We need an automatic timing belt tensioner for our four-cylinder engine, 300,000 a year for the assembly line and for spares. It runs a smooth pulley on the back of the belt, on the slack side. The belt stretches and the engine grows when hot, so the pulley has to follow by at least 1.4 mm either way from its nominal setting. There it should push with at least 500 N, friction left out, and pulses up to 700 N shouldn't move it, or the belt may skip a tooth. Service is -40 to 120 C behind a loose cover, with dust and oil mist, for 6,000 hours at belt speeds up to 17 m/s.

The engine is fixed. There's one M8 thread, tightened to 25 N m, in a machined face that is flat all round, with no pockets to reach into. A locating rib has its centre 42 mm from the bolt: 11.8 mm across its crowned sides, 7 mm long, 9 mm high. The belt is 25 mm wide, its middle runs 29.5 mm off the face, and its back mustn't bend round less than 50 mm diameter. With the rib straight above the bolt, the belt pushes the pulley up and to the right, 30 degrees off vertical. Keep everything that stays on the engine within 52 mm of the face, bolt head aside, and under 550 g.

The fitter must be able to lay the belt on slack, then take up 8 mm of build tolerance with a 6 mm hex key and see when the setting is right. We have presses, die casting, moulding for plastics and rubber, forging, turning, milling, grinding, welding, wire forming, heat treatment and plating, in house or at regular suppliers, and we buy catalogue parts freely.

---

**What the belt asks for**

Two motions are needed: 8 mm once, set by the fitter, and 1.4 mm each way all the time. The steady push must come from a spring. Friction must hold the pulley against pulses, yet leave enough force to follow a slackening belt. At 17 m/s a 60 mm pulley turns at 17 / (π × 0.06) = 90 rev/s, or 5,400 rpm.

**Two eccentrics on one bolt**

| Choice | Taken | Alternative | Why it loses |
|---|---|---|---|
| Following the belt | Pulley on an eccentric arm, 4.5 mm offset | Swing arm, 40 mm long | 563 N needs 22.5 N m instead of 2.45; at equal stress the wire grows from 3 to 6.3 mm |
| Working offset | 4.5 mm | 3 mm | Over the same angle it follows a slackening belt by only 1.1 mm |
| Build tolerance | Shaft with its bolt bore 4.5 mm off centre | Slotted bracket | The fitter must hold 560 N while tightening; the eccentric needs 560 × 4.5 = 2.5 N m |
| Damping | Pivot bush plus two friction faces | Bush alone | Gives way at about 706 N, with no margin on 700 |
| Bearing | Pulley is the outer ring | Bought 35 × 55 × 10 bearing | Leaves 1.5 mm of hub wall instead of 2.0, and adds a press fit |

The bolt clamps shaft and bracket to the engine, and the arm stays free on the shaft. The bracket's cheeks straddle the rib and keep its angle. As the shaft turns, the bracket slides 4.5 mm each way and tilts up to asin(4.5/42) = 6 degrees, which the crowned rib allows.

**Force at the pulley**

The arm swings 50 degrees between stops: 24 toward slack and 26 toward load from nominal. The belt then acts at 105 degrees to the eccentric, on a lever of 4.5 × sin 105° = 4.35 mm.

The torsion spring has 3 mm wire, a 38 mm mean diameter and 3.53 turns, which gives 34 N mm a degree. Wound 72 degrees at nominal it gives 2.45 N m, or 563 N. At the load stop it gives 3.33 N m and about 1,330 MPa in the wire, so it is loaded in its winding direction, peened and preset. It lies behind the bearing, because slack it is 44 mm across and the bearing's bore is only 36 mm.

**Friction that does not fade at once**

A wave spring presses a nylon ring on the shaft's flange with 50 N. The reaction presses a nylon disc under the adjuster plate. At a friction of 0.25 and a mean radius of 14 mm, the two give 2 × 50 × 0.25 × 14 = 350 N mm. The wave spring is squeezed from 8 to 4 mm, so 1 mm of wear costs a quarter of its force.

The bush adds 0.08 × 11 = 0.88 mm of friction radius. The arm gives way at (2,450 + 350) / (4.35 - 0.88) = 807 N. It follows a slackening belt once the load falls to (2,450 - 350) / (4.35 + 0.88) = 402 N. That wide band is the price of holding pulses.

**Clamping through an offset bore**

At 25 N m an M8 bolt pulls about 25 / (0.2 × 0.008) = 15.6 kN. On the shaft's foot, at 11.4 mm mean radius and a friction of 0.1, that holds 18 N m against the belt's 2.5. The weakest shaft section, between the flats, has 203 mm² and carries 77 MPa on average. The bolt pulls 5.8 mm off its centroid, which brings the thin side to about 220 MPa; the headed C10C's yield strength must be checked against that before release. The spigot ends 0.6 mm short of the engine, so the clamp force goes through the bracket.

**A hub with 2 mm to spare**

The arm's bore is 22.95 mm and its bearing seat 36.04 mm, 4.5 mm apart. That leaves 18.02 - 4.5 - 11.475 = 2.0 mm on the thin side, hence a bush with a 0.5 mm wall. Five round cores lighten the thick side. The inner ring is 0.022 to 0.058 mm tight, because aluminium shrinks away from it in the cold.

Eleven 7 mm balls run in the belt's middle plane. Their rating is about 1.3 × 59 × 11^(2/3) × 7^1.8 = 12.6 kN, so fatigue life is (12,600/563)³ = 11,200 million turns, or about 34,500 h at full speed.

**Fitting with a slack belt**

A wire pin through arm and bracket holds the spring wound. The bracket's plate stands 4.5 mm off the engine on a dish, so the pin's tip can pass right through it and still end level with the flat face. A pointer on the arm meets a notch in the bracket at nominal.

**Pieces at 300,000 a year**

| Piece | Material | Process and what it asks |
|---|---|---|
| Base bracket | S355, 1.5 mm, zinc | Progressive die; one thickness, reliefs beside the cheeks |
| Pivot shaft | C10C, blackened | Cold headed, drilled, flatted, ground; ends soft enough to flare |
| Adjuster plate | S355, 4 mm, zinc | Blanked, coined, opening shaved to fit |
| Arm | Aluminium A380 | Pressure die cast; draft, then seat and bore machined in one set-up |
| Pulley, inner ring | 100Cr6 | Turned from tube, hardened, ground |
| Cage, damping ring, damping disc | PA6-GF30 | Injection moulded; one straight pull |
| Seals (2) | Low-temperature FKM | Compression moulded over the inserts |
| Seal inserts (2) | DC01, 0.5 mm | Stamped, phosphated |
| Torsion spring | CrSi spring steel | Wire formed, stress relieved, peened, preset, phosphated, oiled |
| Locking pin | C45 wire, zinc | Bent |

Bought: the balls, a wrapped PTFE-lined bush 22 × 23 × 20, and a crest-to-crest wave spring 27.6 × 23.

**Order of assembly**

1. Push the inner ring aside in the pulley, fill and spread the balls, snap in the cage, grease, and fit the seals.
2. Press the bearing on the arm, press in the bush and size it to 22 mm, then press in the front disc.
3. With the arm on its face, add the wave spring and damping ring.
4. Put the bracket on the shaft's spigot, flare the spigot loosely, and hook on the torsion spring.
5. Lower this into the arm, which is still on its face, catch the upper hook, wind and push home.
6. Press on the adjuster, stake the shaft, check torque, wind the arm until the pin holes line up and insert the pin.

**Check against the brief**

| Target | Verdict |
|---|---|
| 500 N at nominal | Not yet shown: 551 N at the worst bracket tilt, but coils leaning on their guides may take some 6% off, which leaves 518 N. The spring's torque tolerance and softening at 120 C must be worked out, and its preload raised if they cost more than 18 N; to be tested |
| Follow 1.4 mm each way | Met: 1.57 mm toward slack and 2.0 mm toward load, at the worst tilt |
| Hold 700 N pulses | To be tested: 785 N at the worst tilt, but it rests on assumed friction |
| 8 mm of setting, 6 mm key | Met: 9 mm; hexagon 6.2 mm |
| Slack fitting, visible setting | Met: pin, pointer and notch |
| M8, flat face, rib | Met: bore 8.5 mm, cheeks 12 mm apart, pin tip level with the seat |
| Belt 25 mm wide, 50 mm bend | Met: 28.4 mm flat track, 60 mm pulley |
| 52 mm height | Met: 46 mm |
| 550 g | Met: 475 g |
| 6,000 h at 17 m/s | Bearing fatigue met: 34,500 h. The torsion spring's fatigue and relaxation are still to be worked out; grease, seals and friction faces to be tested |
| -40 to 120 C | To be tested: common FKM loses its spring at about -17 C (its TR10), 23 degrees short, so the seals are of a low-temperature FKM with a TR10 of -40 C or lower, which costs more; they must still be tested cold. Also to be tested: the loosest inner ring fit is only just tight there |
| 300,000 a year | To be tested: the processes suit this volume, but tool rates are not yet worked out |

Weak spots still open:

- If the pin is pulled with no belt on, or a slack one, the arm hits its free stop with about 1.6 J. The tab may set by about 1 mm (estimate), and a unit that has snapped more than once should be replaced. The tab must be stiffened, unless the buyer agrees to that rule.
- The spring grips the pin until the belt carries the arm; pulling it then takes about 50 N.
- The shaft is soft, so wear of its flange under glass-filled nylon needs a test, and the bolt needs a flanged head or a washer.
- The arm's skirt runs out to 0.9 mm at one free edge; if casting trials don't fill it, the edge must be cut back.
- The spring's room is open and the belt cover is loose, so dust and oil mist reach the friction faces; their grip and wear must be tested with both.

design.py (build123d, millimetres) builds the pieces and their assembly, and ends with product, the parts list, where each made piece names the folder of its shop programs. Its other words: bodies: what moves as one, the first standing still; joins: how the copies of a body hold; joints: a tree, each at 0 in the pose drawn; after: joints that move first; holds_by: the pair that keeps a setting, or hand, or load; loose: taken away before the rest moves; flexible: thin and springy; stops: copies that meet at the end of a range; springs: their two ends; order: each copy with the way it comes from, and how far; show: about six seconds of the product at work; stands: false if it is held, hung or bolted down; mounted: what a wall, door or bench holds; set: formed after fitting; part_of: the larger machine; yearly: how many are made in a year; spec: the ratings, loads, sizes and flows of such a product; turn: leaves its place by turning; tolerances: datums, sizes and fits that matter, by piece.

FILE: design.py
"""Automatic double-eccentric timing belt tensioner.

In the sizes, z is the height over the engine's face, and angles run anticlockwise about the
pivot as seen from the front, with the bracket's long leg at 90 degrees.
"""
from math import acos, atan2, cos, degrees, hypot, radians, sin, tan

from build123d import *


SHEET = 1.5  # of the bracket

# Pivot shaft. The engine's bolt presses its flange on the bracket, and the bracket on the engine
JOURNAL_D, JOURNAL_PLAY = 22, 0.05
JOURNAL_R = (JOURNAL_D - JOURNAL_PLAY) / 2
SHAFT_H, SHOULDER_Z = 46, 42
FLANGE_D, FLANGE_FOOT_D, FLANGE_Z = 33.8, 25.6, (SHEET, 9.5)  # the torsion spring's standing first turn bears on its rim
FLANGE_ROUND, ROOT_R = 0.5, 0.25
SPIGOT_D, SPIGOT_Z, FLARE = 20, 0.6, 0.3  # ends short of the engine even where the dish thins to 1.2, and is flared loosely behind it
FLATS, FLATS_ANGLE = 12.5, -5
BOLT_D, SETTING_OFFSET = 8.5, 4.5  # clearance for an M8 bolt
PRESS = 0.05  # interference of the flats
STAKE = 0.4  # the shaft's round ends are spread flush into the adjuster's countersink
EDGE = 0.3

# Adjuster plate
ADJUSTER_D, ADJUSTER_T = 34, SHAFT_H - SHOULDER_Z
LOBE_R, LOBE_W, LOBE_ANGLE = 23, 19.5, -48
HEX_AF, HEX_AT = 6.2, 17.5  # for a 6 mm hexagon key, ISO 2936
ARROW_Y, ARROW_L, ARROW_W, ARROW_HEAD = 11.5, 6.5, 1.8, 3.6
COIN = 0.3

# Base bracket
DISC_R, BEND_R = 21.5, 1.2
BASE_Z, SEAT_D = 4.5, 28  # a dish seats on the engine and makes room for the locking pin's tip behind the plate
BASE_HOLE_D, SINK = 20.15, 0.95  # the spigot turns in the hole while the bolt is loose
LEG_W, LEG_WIDE, LEG_L = 24, 31.5, 55
LEG_STEPS = 26.5, 30.5, 39, 42.5  # where the leg widens and narrows again
WINDOW_W, WINDOW_Y, WINDOW_STEP = 18, (33.2, 50.3), (-6.4, 34)
CHEEK_GAP, CHEEK_Y, CHEEK_H = 12, (36, 48), 6.5  # the cheeks straddle a rib of the engine, at most 9 high where the lug passes
TAB_AT = 23
SPRING_TAB_ANGLE, SPRING_TAB_W, SPRING_TAB_H, FINGER = 161, 10.5, 6, 2.4
STOP_TAB_ANGLE, STOP_TAB_W, STOP_TAB_H = 15, 14, 9.5
INDICATOR_ANGLE, INDICATOR_L, INDICATOR_W = 250, 46, 18
NOTCH_W, NOTCH_DEPTH = 7, 3
JOGGLE_AT, JOGGLE_ANGLE = 21, 33
DIMPLE_AT, DIMPLE_L, DIMPLE_W, DIMPLE_H = 33.5, 9, 7, 0.5
TICKS, TICK_W = [(4.6, 3.5), (6.1, 5.5), (7.6, 7.5)], 0.7  # each from the middle, and its length
PIN_AT, PIN_ANGLE, PIN_HOLE_D = 32, 107.5, 2.8

# Pulley and bearing
WORKING_OFFSET, OFFSET_ANGLE = 4.5, -24
PULLEY_D, PULLEY_Z = 60, (15, 44)
RIM_BORE, STEP_BORE, SEAL_STEP = 56, 53.5, 2.1  # the step lies so far in front of a seal's inner face
RING_D, RING_Z = 43, (24, 40.5)
RING_BORE, RING_PRESS, PULLEY_BORE = 36, 0.04, 51.5
BALL_D, BALLS, PITCH_D, BALL_Z = 7, 11, 47.5, sum(PULLEY_Z) / 2
RACE_R, RACE_PLAY = 3.65, 0.015  # leaves play when the hot hub swells the inner ring
SEAL_T, SEAL_PROUD, SEAL_FACE_D = 1.3, 0.2, 46
GROOVE_D, SEAL_SQUEEZE, SEAL_LEAD = 54.1, 0.15, 0.5  # a cone of that length leads the seal's bead in
WAIST_Z, LIP_Z, LIP_T = (0.2, 0.8), -0.4, 0.3
INSERT_D, INSERT_BORE, INSERT_T = 52.5, 47, 0.5  # it seats on the pulley's shoulder
CAGE_T, CAGE_Z, POCKET_D, CLAW_GAP = 2.4, (-1.3, 5.2), 7.2, 4

# Damping stack
DAMPER_Z, DAMPER_T, DAMPER_D, DAMPER_BORE = FLANGE_Z[1], 2, 32.4, 22.6
KEYS, KEY_ANGLE, KEY_AT, KEY_W, KEY_H, KEY_DRAFT = 3, 0, 14.5, 6, 7, 0.5  # clear of where the spring's last turn bears on the boss
FORK_W, FORK_DEPTH, GRIP = 2, 5, 0.08  # forked keys and hollow pegs are sprung into the arm by GRIP: no backlash
WAVE_OD, WAVE_ID, WAVE_T, WAVE_TURNS = 27.6, 23, 0.3, 3
WAVE_Z, WAVE_H, WAVE_FREE = DAMPER_Z + DAMPER_T, 4, 8  # 50 N when fitted
DISC_D, DISC_T = 40, SHOULDER_Z - RING_Z[1]
DISC_NOTCH, DISC_NOTCH_ANGLE = (1.3, 4), 40
PEG_H, PEG_BORE = 3, 3
BUSH_OD, BUSH_L = 23, 20  # thin-walled wrapped bush, which leaves the hub 2 mm on its thin side
BUSH_PRESS = 0.05  # the arm is bored under size, since at 120 C it grows 0.026 more than the bush
BUSH_Z, LEDGE_D = 20, 22.4  # it is shut in between a ledge of the arm and the front disc

# Arm
DRAFT, CORE_DRAFT = 1.5, 3
SKIRT_Z, ROOF_Z, DECK_Z = 10.5, 20.8, 22.4
BOSS_Z, WAVE_ROOM_R = WAVE_Z + 0.5, 14.3  # the boss guides the upper coils, and its pocket holds the wave spring
SKIRT_R, ROOM_R, RIM_GAP, COLLAR_D = 26, 22.3, 0.5, 40  # the room takes the spring when it is slack
SKIRT_SHIFT = 0.5  # toward the free stop, where the skirt is thickest
OPEN_SIDE = 126, 235
LUG_H, LUG_W, LUG_TOP = 4, 6.5, 35.5
EYE_D, EYE_BORE, EYE_H = 4.8, 2.7, 1  # lengthens the pin's guide toward the bracket
TOOTH = [(28.5, 2.8), (32.5, 6.3), (29.7, 8.3)]  # beside the lug: along it, and across
POINTER_ANGLE, POINTER_W, POINTER_T, POINTER_NECK, POINTER_L = 271, 9.3, 2, 37.7, 46.5
POINTER_RIBS = [  # a keel behind it and a gusset before it: face, rise, then (from, to, width) at foot and crest
    (SKIRT_Z, -2, (23, 39, 7.5), (23.5, 31, 4.5)),
    (SKIRT_Z + POINTER_T, 2, (23, 30, 8), (23, 25.8, 7.5)),
]
CORES, CORE_D, CORE_STEP, CORE_FLOOR = 5, 5, 28, 23  # round cores keep the hub's thick side stiff under the ring
PAD_AT, PAD_T, PAD_W, PAD_H = (SKIRT_R + 0.5, -7), 4, 6, 3
FREE_STOP, LOAD_STOP = -45, 5  # from the pinned arm
WEB_Z, WEB_ANGLE, WEB_ROUND = 16, 26, 3.5  # the skirt runs on over the stop tab, up to a slot for the spring's hook, and backs the free stop
BRACE_Z, BRACE_W, BRACE_DRAFT = 18.8, 20, 45  # over the free stop, where the last coil lies low, the roof comes down and ties the skirt to the boss

# Torsion spring: 34 N mm a degree, 2.45 N m with the pointer in the notch, 44 across when slack
WIRE_D = 3
COIL_R, HOOK_R, HOOK_ANGLE, HOOK_L = 19, 5, 78, 4
WHOLE_TURNS, COIL_PITCH, PRELOAD = 3, 3.3, 93  # wound by PRELOAD degrees when pinned
COIL_Z = BASE_Z + SHEET + WIRE_D / 2

# Locking pin
PIN_D, PIN_TIP_Z, PIN_L = 2.5, 0, 46.5  # its tip stands out behind the bracket, level with the seat
LOOP_R, LOOP_ANGLE, LOOP_WAY, LOOP_TAIL = 12, 280, 197, 7

BELT_ANGLE, BELT_LOAD = 60, 560  # the belt pushes from the notch's side, on a lever of 4.35 when the pointer is there
LEAN, PIVOT_HEIGHT = -40, 35.6
LOW = (Align.CENTER, Align.CENTER, Align.MIN)


def polar(r, angle):
    return r * cos(radians(angle)), r * sin(radians(angle))


def slope(height, angle):
    return height * tan(radians(angle))


def hook_lag(corner_r):
    """The angle from the coil's end to a corner at this radius that the spring's hook bears on."""
    centre, inside = COIL_R + HOOK_R, HOOK_R - WIRE_D / 2
    return degrees(acos((centre**2 + corner_r**2 - inside**2) / (2 * centre * corner_r)))


HUB = polar(WORKING_OFFSET, OFFSET_ANGLE)
ARM_BORE = BUSH_OD - BUSH_PRESS
PIN = polar(PIN_AT, PIN_ANGLE)
SEAL_Z = RING_Z[0] - SEAL_PROUD + SEAL_T, RING_Z[1] + SEAL_PROUD - SEAL_T  # the seals' inner faces
STOP_HALF = degrees(atan2(STOP_TAB_W / 2 - slope(ROOF_Z - BASE_Z - STOP_TAB_H + SHEET, DRAFT), TAB_AT))  # where the drafted stop faces meet the tab
STOP_GAP = STOP_TAB_ANGLE - STOP_HALF - LOAD_STOP, STOP_TAB_ANGLE + STOP_HALF - FREE_STOP
COIL_START = SPRING_TAB_ANGLE - degrees(atan2(SPRING_TAB_W / 2, TAB_AT)) + hook_lag(hypot(TAB_AT, SPRING_TAB_W / 2))
TURNS = WHOLE_TURNS + (STOP_GAP[0] - hook_lag(ROOM_R + 0.1) - COIL_START) % 360 / 360  # the upper hook bears on the load stop's face, over the tab
CORE_PLACES = [Vector(WORKING_OFFSET / 2, 0) + polar((BUSH_OD + RING_BORE) / 4, CORE_STEP * (n - CORES // 2)) for n in range(CORES)]  # the thick side lies on +x
BEND_OUT = BEND_R + SHEET
DISH_R = SEAT_D / 2 + BASE_Z + 1  # the dish has run out into the plate
JOGGLE_RUN = (BEND_R + BEND_OUT) * sin(radians(JOGGLE_ANGLE)) + SHEET * cos(radians(JOGGLE_ANGLE))
JOGGLE_RISE = (BEND_R + BEND_OUT) * (1 - cos(radians(JOGGLE_ANGLE))) + SHEET * sin(radians(JOGGLE_ANGLE))


def plate_outline():
    """The flat middle of the bracket, up to where its bends begin."""
    half, wide = LEG_W / 2, LEG_WIDE / 2
    side = [(half, 0), *zip((half, wide, wide, half), LEG_STEPS), (half, LEG_L)]
    with BuildSketch() as plate:
        Circle(DISC_R)
        Polygon(*side, *[(-x, y) for x, y in side[::-1]], align=None)
        fillet(plate.vertices().filter_by(lambda v: v.Y > DISC_R / 2), 2.5)
        for angle, reach, width in (
            (SPRING_TAB_ANGLE, TAB_AT - BEND_R, SPRING_TAB_W),
            (STOP_TAB_ANGLE, TAB_AT - BEND_R, STOP_TAB_W),
            (INDICATOR_ANGLE, JOGGLE_AT, INDICATOR_W),
        ):
            with Locations(Rot(0, 0, angle) * Pos(reach, 0)):
                Rectangle(reach, width, align=(Align.MAX, Align.CENTER))
                Rectangle(SHEET, width, align=(Align.MIN, Align.CENTER), mode=Mode.SUBTRACT)
        with BuildSketch(mode=Mode.SUBTRACT) as window:
            (low, high), (step_x, step_y), x = WINDOW_Y, WINDOW_STEP, WINDOW_W / 2
            Polygon((x, low), (x, high), (-x, high), (-x, step_y), (step_x, step_y), (step_x + step_y - low, low), align=None)
            fillet(window.vertices().filter_by(lambda v: abs(v.X) > x - 0.1), SHEET / 2)
            for way in (1, -1):
                with Locations((way * (CHEEK_GAP / 2 + BEND_OUT + SHEET / 2), sum(CHEEK_Y) / 2)):
                    Rectangle(SHEET, CHEEK_Y[1] - CHEEK_Y[0], mode=Mode.SUBTRACT)
    return plate.sketch


def tab_outline(width, height, finger=0):
    """The upright part of a tab: x runs away from its bend, y along it."""
    top, half = height - BEND_OUT, width / 2
    hook = [(1, -half), (top - 0.9, -half - finger), (top, -half - finger)] if finger else [(top, -half)]
    heel = [(top, half - 1.5), (top - 1.5, half)] if finger else [(top, half)]
    with BuildSketch() as tab:
        Polygon((0, half), (0, -half), *hook, *heel, align=None)
        fillet(tab.vertices().filter_by(lambda v: v.X > 0.1), 0.5 if finger else SHEET)
    return tab.sketch


# Each tab: where its bend begins (x points across the bend), its width and its upright part
CHEEK_L = CHEEK_Y[1] - CHEEK_Y[0]
TABS = [
    (Rot(0, 0, SPRING_TAB_ANGLE) * Pos(TAB_AT - BEND_R, 0), SPRING_TAB_W, tab_outline(SPRING_TAB_W, SPRING_TAB_H, FINGER)),
    (Rot(0, 0, STOP_TAB_ANGLE) * Pos(TAB_AT - BEND_R, 0), STOP_TAB_W, tab_outline(STOP_TAB_W, STOP_TAB_H)),
    *[
        (Pos(0, sum(CHEEK_Y) / 2) * Rot(0, 0, way) * Pos(-CHEEK_GAP / 2 - BEND_OUT, 0), CHEEK_L, tab_outline(CHEEK_L, CHEEK_H))
        for way in (0, 180)
    ],
]


def indicator_outline():
    """The raised part of the indicator leg, along x."""
    root, half, notch = JOGGLE_AT + JOGGLE_RUN, INDICATOR_W / 2, NOTCH_W / 2
    side = [(root, half), (root + 0.5, half), (root + 1, half + 0.5), (INDICATOR_L, half), (INDICATOR_L, notch), (INDICATOR_L - NOTCH_DEPTH, notch)]
    with BuildSketch() as leg:
        Polygon(*[(x, -y) for x, y in side], *side[::-1], align=None)
        fillet(leg.vertices().filter_by(lambda v: v.X > DIMPLE_AT), SHEET / 2)
    return leg.sketch


def make_base_bracket():
    with BuildPart() as indicator:
        with BuildSketch(Plane.XZ):
            with BuildLine():
                mid = BEND_R + SHEET / 2
                up = JernArc((JOGGLE_AT, SHEET / 2), (1, 0), mid, JOGGLE_ANGLE)
                ramp = PolarLine(up @ 1, SHEET, JOGGLE_ANGLE)
                JernArc(ramp @ 1, ramp % 1, mid, -JOGGLE_ANGLE)
            trace(line_width=SHEET)
        extrude(amount=INDICATOR_W / 2, both=True)
        with BuildSketch(Plane.XY.offset(JOGGLE_RISE)):
            add(indicator_outline())
        extrude(amount=SHEET)
        for z, mode in ((0, Mode.ADD), (SHEET, Mode.SUBTRACT)):  # stiffening dimple
            with BuildSketch(Plane.XY.offset(JOGGLE_RISE + z)), Locations((DIMPLE_AT, 0)):
                SlotOverall(DIMPLE_L + 2 * DIMPLE_H, DIMPLE_W + 2 * DIMPLE_H)
            extrude(amount=-DIMPLE_H, taper=45, mode=mode)
        with BuildSketch(Plane.XY.offset(JOGGLE_RISE + SHEET)):
            for y, length in TICKS:
                with Locations((INDICATOR_L, y), (INDICATOR_L, -y)):
                    Rectangle(length, TICK_W, align=(Align.MAX, Align.CENTER))
        extrude(amount=-COIN, mode=Mode.SUBTRACT)

    with BuildPart() as bracket:
        extrude(plate_outline(), SHEET)
        Hole(DISH_R)
        with BuildSketch(Plane.XZ):  # dish
            with BuildLine():
                mid, floor, heel = BEND_R + SHEET / 2, SHEET / 2 - BASE_Z, SEAT_D / 2 - slope(SHEET / 2, 45 / 2)
                FilletPolyline((0, floor), (heel, floor), (heel + BASE_Z, SHEET / 2), (DISH_R, SHEET / 2), radius=mid)
            trace(line_width=SHEET)
        revolve(axis=Axis.Z)
        with Locations(Plane((0, 0, -BASE_Z), z_dir=(0, 0, -1))):
            CounterSinkHole(BASE_HOLE_D / 2, BASE_HOLE_D / 2 + SINK, counter_sink_angle=90)
        with Locations(PIN):
            Hole(PIN_HOLE_D / 2)
        for root, width, upright in TABS:  # the spring's tab is straight, not curved to the disc
            with BuildPart(mode=Mode.PRIVATE) as tab:
                with BuildSketch(Plane.YZ):
                    Rectangle(width, SHEET, align=(Align.CENTER, Align.MIN))
                revolve(axis=Axis((0, 0, BEND_OUT), (0, -1, 0)), revolution_arc=90)
                with BuildSketch(Plane((BEND_OUT, 0, BEND_OUT), x_dir=(0, 0, 1), z_dir=(-1, 0, 0))):
                    add(upright)
                extrude(amount=SHEET)
            add(root * tab.part)
        add(indicator.part, rotation=(0, 0, INDICATOR_ANGLE))
    return bracket.part


def shaft_section(staked, stock=0):
    """Half of the shaft's section, with stock on its journal and flange. Staking spreads the ridge on each end to a flare."""
    r, spigot, foot, rim = JOURNAL_R + stock, SPIGOT_D / 2, FLANGE_FOOT_D / 2, FLANGE_D / 2
    low, high = FLANGE_Z[0] - stock, FLANGE_Z[1] + stock
    if staked:
        rear = [(spigot + FLARE, SPIGOT_Z), (spigot, SPIGOT_Z + FLARE)]
        front = [(r, SHAFT_H - STAKE), (r + STAKE, SHAFT_H)]
    else:
        rear = [(spigot - 1.5 * FLARE, SPIGOT_Z), (spigot - FLARE / 2, SPIGOT_Z - FLARE * 0.7), (spigot, SPIGOT_Z)]
        front = [(r, SHAFT_H - stock), (JOURNAL_R - STAKE / 2, SHAFT_H + STAKE / 2), (JOURNAL_R - 2 * STAKE, SHAFT_H)]
    flange = [(spigot, low), (foot - stock, low), (rim, FLANGE_Z[0] + rim - foot), (rim, high), (r, high)]
    with BuildSketch() as section:
        Polygon((0, SPIGOT_Z), *rear, *flange, *front, (0, SHAFT_H), align=None)
        fillet(section.vertices().group_by(Axis.X)[-1], FLANGE_ROUND + 2 * stock)
        fillet(section.vertices().sort_by_distance((r, high))[0], ROOT_R)
    return section.sketch


def make_pivot_shaft(staked=True):
    with BuildPart() as shaft:
        with BuildSketch(Plane.XZ):
            add(shaft_section(staked))
        revolve(axis=Axis.Z)
        with BuildSketch(Plane.YZ):  # the flats, with a lead-in for the adjuster
            flat, top = (FLATS + PRESS) / 2, SHAFT_H + EDGE
            Polygon((flat, SHOULDER_Z), (JOURNAL_D, SHOULDER_Z), (JOURNAL_D, top), (flat - 2 * EDGE, top), (flat, SHAFT_H - EDGE), align=None)
            mirror(about=Plane.YZ)
        extrude(amount=JOURNAL_D, both=True, mode=Mode.SUBTRACT)
        with Locations((-SETTING_OFFSET, 0, SHAFT_H)):
            CounterSinkHole(BOLT_D / 2, BOLT_D / 2 + EDGE, counter_sink_angle=90)
    return shaft.part


def adjuster_outline():
    with BuildSketch() as plate:
        Rectangle(LOBE_R, LOBE_W, rotation=LOBE_ANGLE, align=(Align.MIN, Align.CENTER))
        Circle(LOBE_R, mode=Mode.INTERSECT)
        Circle(ADJUSTER_D / 2)
        fillet(plate.vertices().filter_by(lambda v: 0 < Vector(v).dot(Vector(polar(1, LOBE_ANGLE))) < LOBE_R - 0.1), 2)
    return plate.sketch


def flats_outline():
    with BuildSketch() as opening:
        Circle(JOURNAL_R - PRESS / 2)
        Rectangle(JOURNAL_D, FLATS, mode=Mode.INTERSECT)
    return opening.sketch


def hexagon_outline():
    with BuildSketch() as hexagon, PolarLocations(HEX_AT, 1, LOBE_ANGLE):
        RegularPolygon(HEX_AF / 2, 6, major_radius=False, rotation=30)
    return hexagon.sketch


def arrow():
    """The coined arrow that tells the fitter which way to turn."""
    tip, neck = ARROW_L / 2, (ARROW_L - ARROW_HEAD) / 2
    side = [(-tip, ARROW_W / 2), (neck, ARROW_W / 2), (neck, ARROW_HEAD / 2)]
    with BuildPart() as mark:
        with BuildSketch(Plane.XY.offset(ADJUSTER_T)), Locations((0, ARROW_Y)):
            Polygon(*[(x, -y) for x, y in side], (tip, 0), *side[::-1], align=None)
        extrude(amount=-COIN)
    return mark.part


def countersink():
    """The coined room for the shaft's flare, at the round ends of the opening."""
    with BuildPart() as room, Locations((0, 0, ADJUSTER_T - STAKE)):
        Cone(JOURNAL_R - PRESS / 2, JOURNAL_R - PRESS / 2 + STAKE, STAKE, align=LOW)
        Box(FLANGE_D, FLATS, STAKE, align=LOW, mode=Mode.INTERSECT)
    return room.part


def make_adjuster_plate():
    with BuildPart() as plate:
        with BuildSketch():
            add(adjuster_outline())
            add([flats_outline(), hexagon_outline()], mode=Mode.SUBTRACT)
        extrude(amount=ADJUSTER_T)
        add([arrow(), countersink()], mode=Mode.SUBTRACT)
    return plate.part


def arm_drum():
    """The arm's skirt before it is hollowed; on its thin side it follows the pulley's rim."""
    height = DECK_Z - SKIRT_Z
    with BuildPart() as drum:
        with Locations((*polar(SKIRT_SHIFT, STOP_GAP[1]), SKIRT_Z)):
            Cone(SKIRT_R, SKIRT_R - slope(height, DRAFT), height, align=LOW)
        with Locations((*HUB, SKIRT_Z)):
            r = RIM_BORE / 2 - RIM_GAP + slope(PULLEY_Z[0] - SKIRT_Z, DRAFT)
            Cone(r, r - slope(height, DRAFT), height, align=LOW, mode=Mode.INTERSECT)
    return drum.part

def make_arm():
    with BuildPart() as lug:
        with BuildSketch(Plane.XY.offset(SKIRT_Z)) as outline:
            half = LUG_W / 2
            Polygon((COIL_R, -half - 0.5), (LUG_TOP, -half), (LUG_TOP, TOOTH[0][1]), *TOOTH, (COIL_R, TOOTH[-1][1] - 1), align=None)
            fillet(outline.vertices().group_by(Axis.X)[-1], 2.3)
            fillet(outline.vertices().filter_by(lambda v: COIL_R + 1 < v.X < LUG_TOP - 2.5), 0.5)
        extrude(amount=LUG_H)
        draft(lug.faces() - lug.faces().filter_by(Axis.Z), Plane.XY.offset(SKIRT_Z), DRAFT)
        fillet(lug.faces().sort_by(Axis.Z)[-1].edges(), EDGE)
        with Locations((PIN_AT, 0, SKIRT_Z - EYE_H)):
            Cone(EYE_D / 2 - slope(EYE_H, CORE_DRAFT), EYE_D / 2, EYE_H, align=LOW)
            Cone(EYE_BORE / 2, EYE_BORE / 2 + slope(EYE_H + LUG_H, DRAFT), EYE_H + LUG_H, align=LOW, mode=Mode.SUBTRACT)

    with BuildPart() as pointer:
        with BuildSketch(Plane.XY.offset(SKIRT_Z)) as outline:
            half = POINTER_W / 2
            Polygon((COIL_R, -half), (POINTER_NECK, -half), (POINTER_L, 0), (POINTER_NECK, half), (COIL_R, half), align=None)
            fillet(outline.vertices().filter_by(lambda v: v.X > COIL_R + 1), 0.8)
        extrude(amount=POINTER_T, taper=CORE_DRAFT)
        fillet(pointer.faces().sort_by(Axis.Z)[-1].edges(), 0.4)
        for face, rise, foot, crest in POINTER_RIBS:
            for z, (first, last, width) in ((face, foot), (face + rise, crest)):
                with BuildSketch(Plane.XY.offset(z)), Locations(((first + last) / 2, 0)):
                    Rectangle(last - first, width)
            loft()

    with BuildPart() as arm:
        add(arm_drum())
        add(lug.part, rotation=(0, 0, PIN_ANGLE))
        add(pointer.part, rotation=(0, 0, POINTER_ANGLE))
        with BuildSketch(Plane.XY.offset(SKIRT_Z)), Locations(PAD_AT):  # pad for the die's gate
            Rectangle(PAD_T, PAD_W, align=(Align.MAX, Align.CENTER))
        extrude(amount=PAD_H, taper=DRAFT)

        # Boss with the wave spring's pocket, and the torsion spring's room round it
        depth, boss, floor = ROOF_Z - SKIRT_Z, DAMPER_D / 2, WAVE_Z + WAVE_H
        with BuildPart(mode=Mode.SUBTRACT) as room:
            with BuildSketch(Plane.XZ) as section:
                Polygon((boss, SKIRT_Z), (ROOM_R + slope(depth, CORE_DRAFT), SKIRT_Z), (ROOM_R, ROOF_Z), (boss + slope(depth, CORE_DRAFT), ROOF_Z), align=None)
                fillet(section.vertices().group_by(Axis.Y)[-1], 0.8)
                with Locations((0, SKIRT_Z)):
                    Rectangle(COIL_R, BOSS_Z - SKIRT_Z, align=Align.MIN)
            revolve(axis=Axis.Z)
            with BuildSketch(Plane.XY.offset(ROOF_Z)):  # brace
                Rectangle(SKIRT_R, BRACE_W, rotation=STOP_GAP[1], align=(Align.MIN, Align.CENTER))
            extrude(amount=BRACE_Z - ROOF_Z, taper=BRACE_DRAFT, mode=Mode.SUBTRACT)
            fillet(room.edges().filter_by_position(Axis.Z, BRACE_Z - 0.01, BRACE_Z + 0.01).filter_by(GeomType.CIRCLE), 0.8)
        with Locations((0, 0, BOSS_Z)):
            Cone(WAVE_ROOM_R + slope(floor - BOSS_Z, CORE_DRAFT), WAVE_ROOM_R, floor - BOSS_Z, align=LOW, mode=Mode.SUBTRACT)
        fillet(arm.edges().filter_by(GeomType.CIRCLE).filter_by_position(Axis.Z, floor, floor), 0.55)

        # Gaps in the skirt: the open side, and the one between the stop faces, less its web
        with BuildPart(mode=Mode.SUBTRACT) as gaps:
            with BuildSketch(Plane.XY.offset(ROOF_Z)):
                for first, last in (OPEN_SIDE, STOP_GAP):
                    with BuildLine():
                        inner = CenterArc((0, 0), COIL_R, first, last - first)
                        outer = CenterArc((0, 0), SKIRT_R + 3, first, last - first)
                        Line(inner @ 0, outer @ 0)
                        Line(inner @ 1, outer @ 1)
                    make_face()
            extrude(amount=-depth, taper=-DRAFT)
            with BuildSketch(Plane.XY.offset(WEB_Z)):
                Rectangle(2 * SKIRT_R, 2 * SKIRT_R, rotation=WEB_ANGLE, align=Align.MIN)
            extrude(amount=depth, taper=-CORE_DRAFT, mode=Mode.SUBTRACT)
            fillet(gaps.edges().filter_by_position(Axis.Z, WEB_Z - 0.01, WEB_Z + 0.01).sort_by(Axis.X)[0], WEB_ROUND)

        # Notches for the damping ring's keys, which bear at their tips
        width = KEY_W - 2 * slope(KEY_H, KEY_DRAFT) - GRIP + 2 * slope(KEY_H, DRAFT)
        with BuildSketch(Plane.XY.offset(WAVE_Z)), PolarLocations(WAVE_ROOM_R - 1, KEYS, KEY_ANGLE):
            Rectangle(COIL_R - WAVE_ROOM_R, width, align=(Align.MIN, Align.CENTER))
        extrude(amount=KEY_H + 1, taper=DRAFT, mode=Mode.SUBTRACT)

        # Eccentric hub with a collar for the inner ring
        with BuildPart(mode=Mode.PRIVATE) as hub:
            with BuildSketch(Plane.XZ):
                seat, (low, top) = (RING_BORE + RING_PRESS) / 2, RING_Z
                Polygon((0, DECK_Z), (COLLAR_D / 2 + slope(low - DECK_Z, CORE_DRAFT), DECK_Z), (COLLAR_D / 2, low), (seat, low), (seat, top), (0, top), align=None)
            revolve(axis=Axis.Z)
        add(Pos(*HUB) * hub.part)
        fillet(arm.edges().filter_by(GeomType.CIRCLE).filter_by_position(Axis.Z, DECK_Z, DECK_Z).sort_by(SortBy.RADIUS)[0], 0.55)
        with Locations((0, 0, BUSH_Z)):
            Cylinder(ARM_BORE / 2, RING_Z[1], align=LOW, mode=Mode.SUBTRACT)
        Hole(LEDGE_D / 2)
        chamfer(arm.edges().group_by(Axis.Z)[-1], EDGE)

        # Cored holes in the hub's thick side; the front disc's pegs sit in the outer two
        with BuildSketch(Plane.XY.offset(RING_Z[1]).rotated((0, 0, OFFSET_ANGLE))), Locations(*CORE_PLACES):
            Circle(CORE_D / 2)
        extrude(amount=CORE_FLOOR - RING_Z[1], taper=DRAFT, mode=Mode.SUBTRACT)
        fillet(arm.faces().filter_by(Axis.Z).filter_by(lambda f: abs(f.center().Z - CORE_FLOOR) < 0.01).edges(), 0.8)
    return arm.part


def make_pivot_bush():
    with BuildPart() as bush:
        Cylinder(BUSH_OD / 2, BUSH_L, align=LOW)
        Hole(JOURNAL_D / 2)
        chamfer(bush.edges().filter_by(GeomType.CIRCLE), EDGE / 2)
        Box(BUSH_OD, EDGE, BUSH_L, align=(Align.MIN, Align.CENTER, Align.MIN), mode=Mode.SUBTRACT)  # the strip's joint, fitted on the unloaded side
    return bush.part


OUTER_RACE = (PITCH_D + BALL_D) / 2 + RACE_PLAY - RACE_R  # the raceways' centres of curvature
INNER_RACE = (PITCH_D - BALL_D) / 2 - RACE_PLAY + RACE_R


def make_pulley():
    """The pulley is the bearing's outer ring."""
    with BuildPart() as pulley:
        with BuildSketch(Plane.XZ) as section:
            bore = []
            for z, face, way in zip(SEAL_Z, PULLEY_Z, (-1, 1)):
                groove, step = z + way * SEAL_T, z + way * SEAL_STEP
                steps = [(PULLEY_BORE, z), (GROOVE_D, z), (GROOVE_D, groove), (STEP_BORE, groove), (STEP_BORE, step - way * SEAL_LEAD)]
                steps += [(GROOVE_D, step), (RIM_BORE, step), (RIM_BORE, face), (PULLEY_D, face)]
                bore += [(d / 2, h) for d, h in steps][::way]
            Polygon(*bore, align=None)
            chamfer(section.vertices().filter_by(lambda v: min(abs(v.Y - z) for z in PULLEY_Z) < 0.01), EDGE)
            with Locations((OUTER_RACE, BALL_Z)):
                Circle(RACE_R, mode=Mode.SUBTRACT)
        revolve(axis=Axis.Z)
    return pulley.part


def make_inner_ring():
    with BuildPart() as ring:
        with BuildSketch(Plane.XZ) as section:
            with Locations((RING_BORE / 2, RING_Z[0])):
                Rectangle((RING_D - RING_BORE) / 2, RING_Z[1] - RING_Z[0], align=Align.MIN)
            chamfer(section.vertices(), EDGE)
            with Locations((INNER_RACE, BALL_Z)):
                Circle(RACE_R, mode=Mode.SUBTRACT)
        revolve(axis=Axis.Z)
    return ring.part


def make_ball():
    with BuildPart() as ball:
        Sphere(BALL_D / 2)
    return ball.part


def make_cage():
    """A crown whose claws snap over the balls."""
    with BuildPart() as cage:
        with BuildSketch(Plane.XZ):
            (tip, back), r = CAGE_Z, PITCH_D / 2
            top, low = CAGE_T / 2, CAGE_T / 2 - slope(back - tip, 1)
            Polygon((r - low, tip), (r + low, tip), (r + top, back), (r - top, back), align=None)
        revolve(axis=Axis.Z)
        with PolarLocations(r, BALLS):
            Sphere(POCKET_D / 2, rotation=(0, 90, 0), mode=Mode.SUBTRACT)
        with BuildSketch(Plane.XY.offset(tip)), PolarLocations(r, BALLS, 180 / BALLS):
            Rectangle(2 * CAGE_T, CLAW_GAP)
        extrude(amount=POCKET_D / 2 - 0.5 - tip, taper=CORE_DRAFT, mode=Mode.SUBTRACT)
    return cage.part


def make_seal_insert():
    with BuildPart() as insert:
        with BuildSketch():
            Circle(INSERT_D / 2)
            Circle(INSERT_BORE / 2, mode=Mode.SUBTRACT)
        extrude(amount=INSERT_T)
    return insert.part


def seal_underside():
    """From the insert's bore, on which the mould centres it, to the tip of the lip."""
    return [(INSERT_BORE / 2, 0), (INSERT_BORE / 2, WAIST_Z[0]), (SEAL_FACE_D / 2 - 0.5, WAIST_Z[0]), (RING_D / 2 + EDGE, LIP_Z), (RING_D / 2 - SEAL_SQUEEZE, LIP_Z)]


def make_seal():
    """The bead folds past the pulley's land and snaps into its groove; the slanted lip runs on the inner ring."""
    with BuildPart() as seal:
        with BuildSketch(Plane.XZ):
            rim, face, lip, waist = GROOVE_D / 2 + SEAL_SQUEEZE, SEAL_FACE_D / 2, RING_D / 2 - SEAL_SQUEEZE, WAIST_Z[1]
            bead = [(INSERT_D / 2 + EDGE, 0), (rim, SEAL_T - 0.5), (rim, SEAL_T - EDGE), (rim - EDGE, SEAL_T)]
            ridge = [(face, SEAL_T), (face - EDGE, waist), (face - 0.7, waist), (face - 0.9, waist + 0.2), (face - 1.2, waist + 0.2), (face - 1.2, waist - 0.3)]
            Polygon(*bead, *ridge, (lip, LIP_Z + LIP_T), *seal_underside()[::-1], align=None)
        revolve(axis=Axis.Z)
        add(make_seal_insert(), mode=Mode.SUBTRACT)
    return seal.part


def make_damping_ring():
    """Rubs on the shaft's flange; its keys centre it in the arm's boss and turn it."""
    with BuildPart() as ring:
        Cylinder(DAMPER_D / 2, DAMPER_T, align=LOW)
        Hole(DAMPER_BORE / 2)
        with BuildSketch(Plane.XY.offset(DAMPER_T)):
            with PolarLocations(0, KEYS):
                Rectangle(DAMPER_D, KEY_W, align=(Align.MIN, Align.CENTER))
            Circle(DAMPER_D / 2, mode=Mode.INTERSECT)
            Circle(KEY_AT, mode=Mode.SUBTRACT)
        extrude(amount=KEY_H, taper=KEY_DRAFT)
        with BuildSketch(Plane.XY.offset(DAMPER_T + KEY_H)), PolarLocations(KEY_AT, KEYS):
            Rectangle(KEY_W, FORK_W)
        extrude(amount=-FORK_DEPTH, taper=DRAFT, mode=Mode.SUBTRACT)
    return ring.part


def make_wave_spring():
    """Turns of waved flat wire, crest on crest, between two flat end turns; drawn as closed rings"""
    step = (WAVE_H - 2 * WAVE_T) / WAVE_TURNS
    wave = (step - WAVE_T) / 2 + 0.03
    rims = [
        Edge.make_spline([(*polar(d / 2, a), wave * cos(radians(3 * a))) for a in range(0, 360, 10)], periodic=True)
        for d in (WAVE_ID + 0.1, WAVE_OD - 0.1)
    ]
    turn = extrude(Face.make_surface_from_curves(*rims), amount=WAVE_T, dir=(0, 0, 1))
    with BuildPart() as spring:
        with Locations((0, 0, 0), (0, 0, WAVE_H - WAVE_T)):
            Cylinder(WAVE_OD / 2, WAVE_T, align=LOW)
        Hole(WAVE_ID / 2)
        for n in range(WAVE_TURNS):
            add(Pos(0, 0, WAVE_T / 2 + step * (n + 0.5)) * Rot(0, 0, 60 * n) * turn)
    return spring.part


def make_damping_disc():
    """Rubs under the adjuster; round about the pulley's axis, which lies on +x."""
    with BuildPart() as disc:
        with BuildSketch():
            with Locations((WORKING_OFFSET, 0)):
                Circle(DISC_D / 2)
                with PolarLocations(DISC_D / 2, 1, DISC_NOTCH_ANGLE):
                    Rectangle(2 * DISC_NOTCH[0], DISC_NOTCH[1], mode=Mode.SUBTRACT)
            Circle(DAMPER_BORE / 2, mode=Mode.SUBTRACT)
        extrude(amount=DISC_T)
        with Locations(CORE_PLACES[0], CORE_PLACES[-1]), Locations((0, 0, -PEG_H)):
            peg, draft = (CORE_D + GRIP) / 2, slope(PEG_H, DRAFT)
            Cone(peg - draft, peg, PEG_H, align=LOW)
            Cone(PEG_BORE / 2, PEG_BORE / 2 - draft, PEG_H, align=LOW, mode=Mode.SUBTRACT)
    return disc.part


def spring_path():
    """Right-hand coils with a hook turned outward at each end, from the bracket's end to the arm's."""
    coil = Helix(COIL_PITCH, COIL_PITCH * TURNS, COIL_R)
    with BuildLine() as hook:
        bend = JernArc((COIL_R, 0), (0, -1), HOOK_R, HOOK_ANGLE)
        PolarLine(bend @ 1, HOOK_L, HOOK_ANGLE - 90)
    last = Pos(0, 0, COIL_PITCH * TURNS) * Rot(0, 0, 360 * TURNS) * Rot(180, 0, 0)
    return Wire([*hook.edges()[::-1], *coil.edges(), *[last * edge for edge in hook.edges()]])


def spring_tips():
    """The bracket's end of the wire, then the arm's."""
    return sorted((spring_path() @ end for end in (0, 1)), key=lambda tip: tip.Z)


def make_torsion_spring():
    path = spring_path()
    with BuildPart() as spring:
        with BuildSketch(Plane(path @ 0, z_dir=path % 0)):
            Circle(WIRE_D / 2)
        sweep(path=path)
    return spring.part


def make_locking_pin():
    with BuildPart() as pin:
        with BuildLine(Plane.XZ):
            shank = Line((0, 0), (0, PIN_L))
            loop = JernArc(shank @ 1, (0, 1), LOOP_R, -LOOP_ANGLE)
            PolarLine(loop @ 1, LOOP_TAIL, 90 - LOOP_ANGLE)
        with BuildSketch():
            Circle(PIN_D / 2)
        sweep()
        chamfer(pin.faces().filter_by(GeomType.PLANE).edges(), EDGE)
    return pin.part


POSE = Pos(0, 0, PIVOT_HEIGHT) * Rot(90, 0, 0) * Rot(0, 0, LEAN)
FRONT, REAR = [0, -1, 0], [0, 1, 0]
BELT_WAY = [cos(radians(BELT_ANGLE + LEAN)), 0, sin(radians(BELT_ANGLE + LEAN))]  # the belt's push, which winds the spring
PULL = PULLEY_Z[1] - PIN_TIP_Z  # draws the pin clear of the belt track
CAGE_RATIO = (1 + BALL_D / PITCH_D) / 2
NOMINAL = INDICATOR_ANGLE - POINTER_ANGLE  # the arm's swing with the pointer in the notch


def place(at=(0, 0), z=0, angle=0):
    return POSE * Pos(*at, z) * Rot(0, 0, angle)


def point(at=(0, 0), z=0):
    return list(place(at, z).position)


def spring_tip(end):
    return list((place(z=COIL_Z, angle=COIL_START) * Pos(spring_tips()[end])).position)


def ball_step(n):
    """With the inner ring pushed aside, a ball goes in at the wide gap and is rolled round to its place."""
    wide, angle = Vector(point((1, 0))) - Vector(point()), (180 - 360 * n / BALLS) % 360 - 180
    return {
        "put": [f"Ball-{n + 1}"],
        "turn": {"at": point(HUB), "axis": FRONT, "angle": angle},
        "aside": {"Inner ring-1": list(wide * -4.1)},
        "path": [list(wide * -1.8), [0, -25, 0]],
    }


if __name__ == "__main__":
    ball, seal, insert = make_ball(), make_seal(), make_seal_insert()
    seal_places = [place(HUB, SEAL_Z[1]), place(HUB, SEAL_Z[0]) * Rot(180, 0, 0)]
    assembly = Compound(children=[
        place(z=BASE_Z) * make_base_bracket(),  # Base bracket-1
        place(angle=FLATS_ANGLE) * make_pivot_shaft(),  # Pivot shaft-1
        place(z=SHOULDER_Z, angle=FLATS_ANGLE) * make_adjuster_plate(),  # Adjuster plate-1
        place() * make_arm(),  # Arm-1
        place(z=BUSH_Z, angle=BELT_ANGLE) * make_pivot_bush(),  # Pivot bush-1
        place(HUB) * make_pulley(),  # Pulley-1
        place(HUB) * make_inner_ring(),  # Inner ring-1
        *[place(HUB, BALL_Z) * spot * ball for spot in PolarLocations(PITCH_D / 2, BALLS)],  # Ball
        place(HUB, BALL_Z) * make_cage(),  # Cage-1
        *[spot * seal for spot in seal_places],  # Seal
        *[spot * insert for spot in seal_places],  # Seal insert
        place(z=DAMPER_Z, angle=KEY_ANGLE) * make_damping_ring(),  # Damping ring-1
        place(z=WAVE_Z) * make_wave_spring(),  # Wave spring-1
        place(z=RING_Z[1], angle=OFFSET_ANGLE) * make_damping_disc(),  # Damping disc-1
        place(z=COIL_Z, angle=COIL_START) * make_torsion_spring(),  # Torsion spring-1
        place(PIN, PIN_TIP_Z, LOOP_WAY) * make_locking_pin(),  # Locking pin-1
    ])

product = {
    "name": "Timing belt tensioner",
    "yearly": 300000,
    "pieces": {
        "Base bracket": {"folder": "base_bracket", "material": "structural steel S355", "finish": "zinc steel"},  # its cold-forming grade S355MC
        "Pivot shaft": {"folder": "pivot_shaft", "material": "cold-heading steel C10C", "finish": "blackened steel", "set": True},  # its ends flare without splitting
        "Adjuster plate": {"folder": "adjuster_plate", "material": "structural steel S355", "finish": "zinc steel"},  # S355MC likewise
        "Arm": {"folder": "arm", "material": "aluminium A380", "finish": "cast aluminium"},
        "Pivot bush": {"bought": f"wrapped composite bush {JOURNAL_D} x {BUSH_OD} x {BUSH_L}", "material": "mild steel strip with PTFE lining", "finish": "tin-plated steel", "grams": 4},
        "Pulley": {"folder": "pulley", "material": "bearing steel 100Cr6", "finish": "steel"},
        "Inner ring": {"folder": "inner_ring", "material": "bearing steel 100Cr6", "finish": "steel"},
        "Ball": {"bought": f"BALL {BALL_D}"},
        "Cage": {"folder": "cage", "material": "PA6-GF30", "finish": "brown plastic"},
        "Seal": {"folder": "seal", "material": "rubber FKM, low-temperature grade", "finish": "black rubber"},  # TR10 of -40 C or lower
        "Seal insert": {"folder": "seal_insert", "material": "steel DC01", "finish": "steel"},
        "Damping ring": {"folder": "damping_ring", "material": "PA6-GF30", "finish": "dark grey plastic"},
        "Wave spring": {
            "bought": f"crest-to-crest wave spring with shim ends, {WAVE_OD} x {WAVE_ID} x {WAVE_T}, free height {WAVE_FREE}, 50 N at {WAVE_H}",
            "material": "stainless spring steel 301", "finish": "bright steel", "grams": 2, "flexible": True,
        },
        "Damping disc": {"folder": "damping_disc", "material": "PA6-GF30", "finish": "dark grey plastic"},
        "Torsion spring": {"folder": "torsion_spring", "material": "spring steel", "finish": "blackened steel"},  # oil-tempered CrSi wire
        "Locking pin": {"folder": "locking_pin", "material": "steel C45", "finish": "zinc steel"},
    },
    "part_of": "engine timing belt drive",
    "stands": False,
    "mounted": ["Base bracket-1", "Pivot shaft-1"],  # the engine's M8 bolt clamps both
    "bodies": {
        "base": ["Base bracket-1", "Torsion spring-1"],  # the spring's upper hook turns with the arm
        "shaft": ["Pivot shaft-1", "Adjuster plate-1"],
        "arm": ["Arm-1", "Pivot bush-1", "Inner ring-1", "Damping ring-1", "Wave spring-1", "Damping disc-1"],
        "pulley": ["Pulley-1", "Seal-1", "Seal-2", "Seal insert-1", "Seal insert-2"],
        "balls": ["Cage-1", *[f"Ball-{n + 1}" for n in range(BALLS)]],  # each ball also spins in its pocket, in grease
        "pin": ["Locking pin-1"],
    },
    "joins": [
        ["Adjuster plate-1", "Pivot shaft-1", "press"],
        ["Pivot shaft-1", "Adjuster plate-1", "stake"],
        ["Pivot bush-1", "Arm-1", "press"],
        ["Inner ring-1", "Arm-1", "press"],
        ["Damping disc-1", "Arm-1", "press"],
        *[["Cage-1", f"Ball-{n + 1}", "snap"] for n in range(BALLS)],
        *[[f"Seal-{n}", "Pulley-1", "snap"] for n in (1, 2)],
        *[[f"Seal-{n}", f"Seal insert-{n}", "overmould"] for n in (1, 2)],
    ],
    "joints": [
        {"name": "pin", "type": "slide", "on": "base", "moves": "pin", "at": point(PIN), "axis": FRONT, "range": [0, PULL], "loose": True},  # the spring's side load grips it until it is pulled
        # Seen from the bracket, the shaft turns on its spigot. On the engine the bore stays on the bolt, so that the whole unit moves
        # to the belt; the bolt (not supplied) then holds the setting by clamping the flange on the bracket
        {"name": "setting", "type": "hinge", "on": "base", "moves": "shaft", "at": point(), "axis": FRONT, "holds_by": ["Pivot shaft-1", "Base bracket-1"]},
        # The arm's bush runs on the shaft; its angle counts from the bracket, which carries its spring and stops
        {"name": "swing", "type": "hinge", "on": "base", "moves": "arm", "at": point(), "axis": FRONT, "range": [FREE_STOP, LOAD_STOP], "after": {"pin": PULL}},
        {"name": "pulley", "type": "hinge", "on": "arm", "moves": "pulley", "at": point(HUB, BALL_Z), "axis": FRONT},
        {"name": "balls", "type": "hinge", "on": "arm", "moves": "balls", "at": point(HUB, BALL_Z), "axis": FRONT},
    ],
    "stops": [{"joint": "swing", "at": angle, "between": ["Arm-1", "Base bracket-1"]} for angle in (FREE_STOP, LOAD_STOP)],
    "springs": [{"copy": "Torsion spring-1", "from": ["base", spring_tip(0)], "to": ["arm", spring_tip(1)]}],

    "order": [
        {"put": ["Pivot shaft-1"]},
        {"put": ["Base bracket-1"], "from": REAR, "travel": 10},  # then the spigot is flared
        {"put": ["Torsion spring-1"], "turn": {"at": point(), "axis": FRONT, "angle": -10}, "from": FRONT, "travel": 45},
        # Each seal is moulded over its insert, not put on it
        *[{"group": f"seal {n}", "steps": [{"put": [f"Seal insert-{n}"]}, {"put": [f"Seal-{n}"], "from": way, "travel": 5}]} for n, way in ((1, FRONT), (2, REAR))],
        {"group": "bearing", "steps": [
            {"put": ["Pulley-1"]},
            {"put": ["Inner ring-1"], "from": FRONT, "travel": 30},
            *[ball_step(n) for n in sorted(range(BALLS), key=lambda n: -min(n, BALLS - n))],
            {"put": ["Cage-1"], "from": FRONT, "travel": 25},  # then the bearing is greased
            {"put": ["@seal 1"], "from": FRONT, "travel": 15},
            {"put": ["@seal 2"], "from": REAR, "travel": 15},
        ]},
        {"group": "arm", "steps": [
            {"put": ["Arm-1"]},
            {"put": ["@bearing"], "from": FRONT, "travel": 30},
            {"put": ["Pivot bush-1"], "from": FRONT, "travel": 30},  # after the bearing, and then sized to JOURNAL_D with a mandrel
            {"put": ["Damping disc-1"], "from": FRONT, "travel": 15},
            {"put": ["Wave spring-1"], "from": REAR, "travel": 15},
            {"put": ["Damping ring-1"], "from": REAR, "travel": 15},  # its keys are entered in sight; the arm stays on its face from here on
        ]},
        # The skirt passes over the slack coils, and the free wave spring holds it just over the stop tab. The arm is turned
        # until it catches the hook, wound to the notch, pushed home, and held wound for the pin; one move here
        {"put": ["@arm"], "turn": {"at": point(), "axis": FRONT, "angle": NOMINAL}, "from": FRONT, "travel": 45},
        {"put": ["Adjuster plate-1"], "from": FRONT, "travel": 15},  # pressed down to the shoulder, then staked
        {"put": ["Locking pin-1"], "from": FRONT, "travel": 50},
    ],
    "tolerances": {  # the inner ring stays tight on the aluminium hub when cold, and the balls keep their play when hot
        "Arm": {"features": [{"at": [HUB[0] + (RING_BORE + RING_PRESS) / 2, HUB[1], BALL_Z], "size": "js7"}]},
        "Inner ring": {"features": [{"at": [RING_BORE / 2, 0, BALL_Z], "size": "JS5"}]},
    },
    "spec": {
        "grams": 475,
        "loads": [{"on": "Pulley-1", "newtons": BELT_LOAD, "way": BELT_WAY, "at": point(HUB, BALL_Z)}],
    },
    "show": [
        {"move": {"pin": PULL}, "seconds": 1},
        {"move": {"swing": FREE_STOP}, "seconds": 0.7},
        {"move": {"setting": -60, "swing": NOMINAL}, "seconds": 1.5},
        *[
            {"move": {"pulley": turned, "balls": turned * CAGE_RATIO, "swing": NOMINAL + flutter}, "seconds": 1, "steady": True}
            for turned, flutter in ((720, 8), (1440, -8), (2160, 0))
        ],
    ],
}
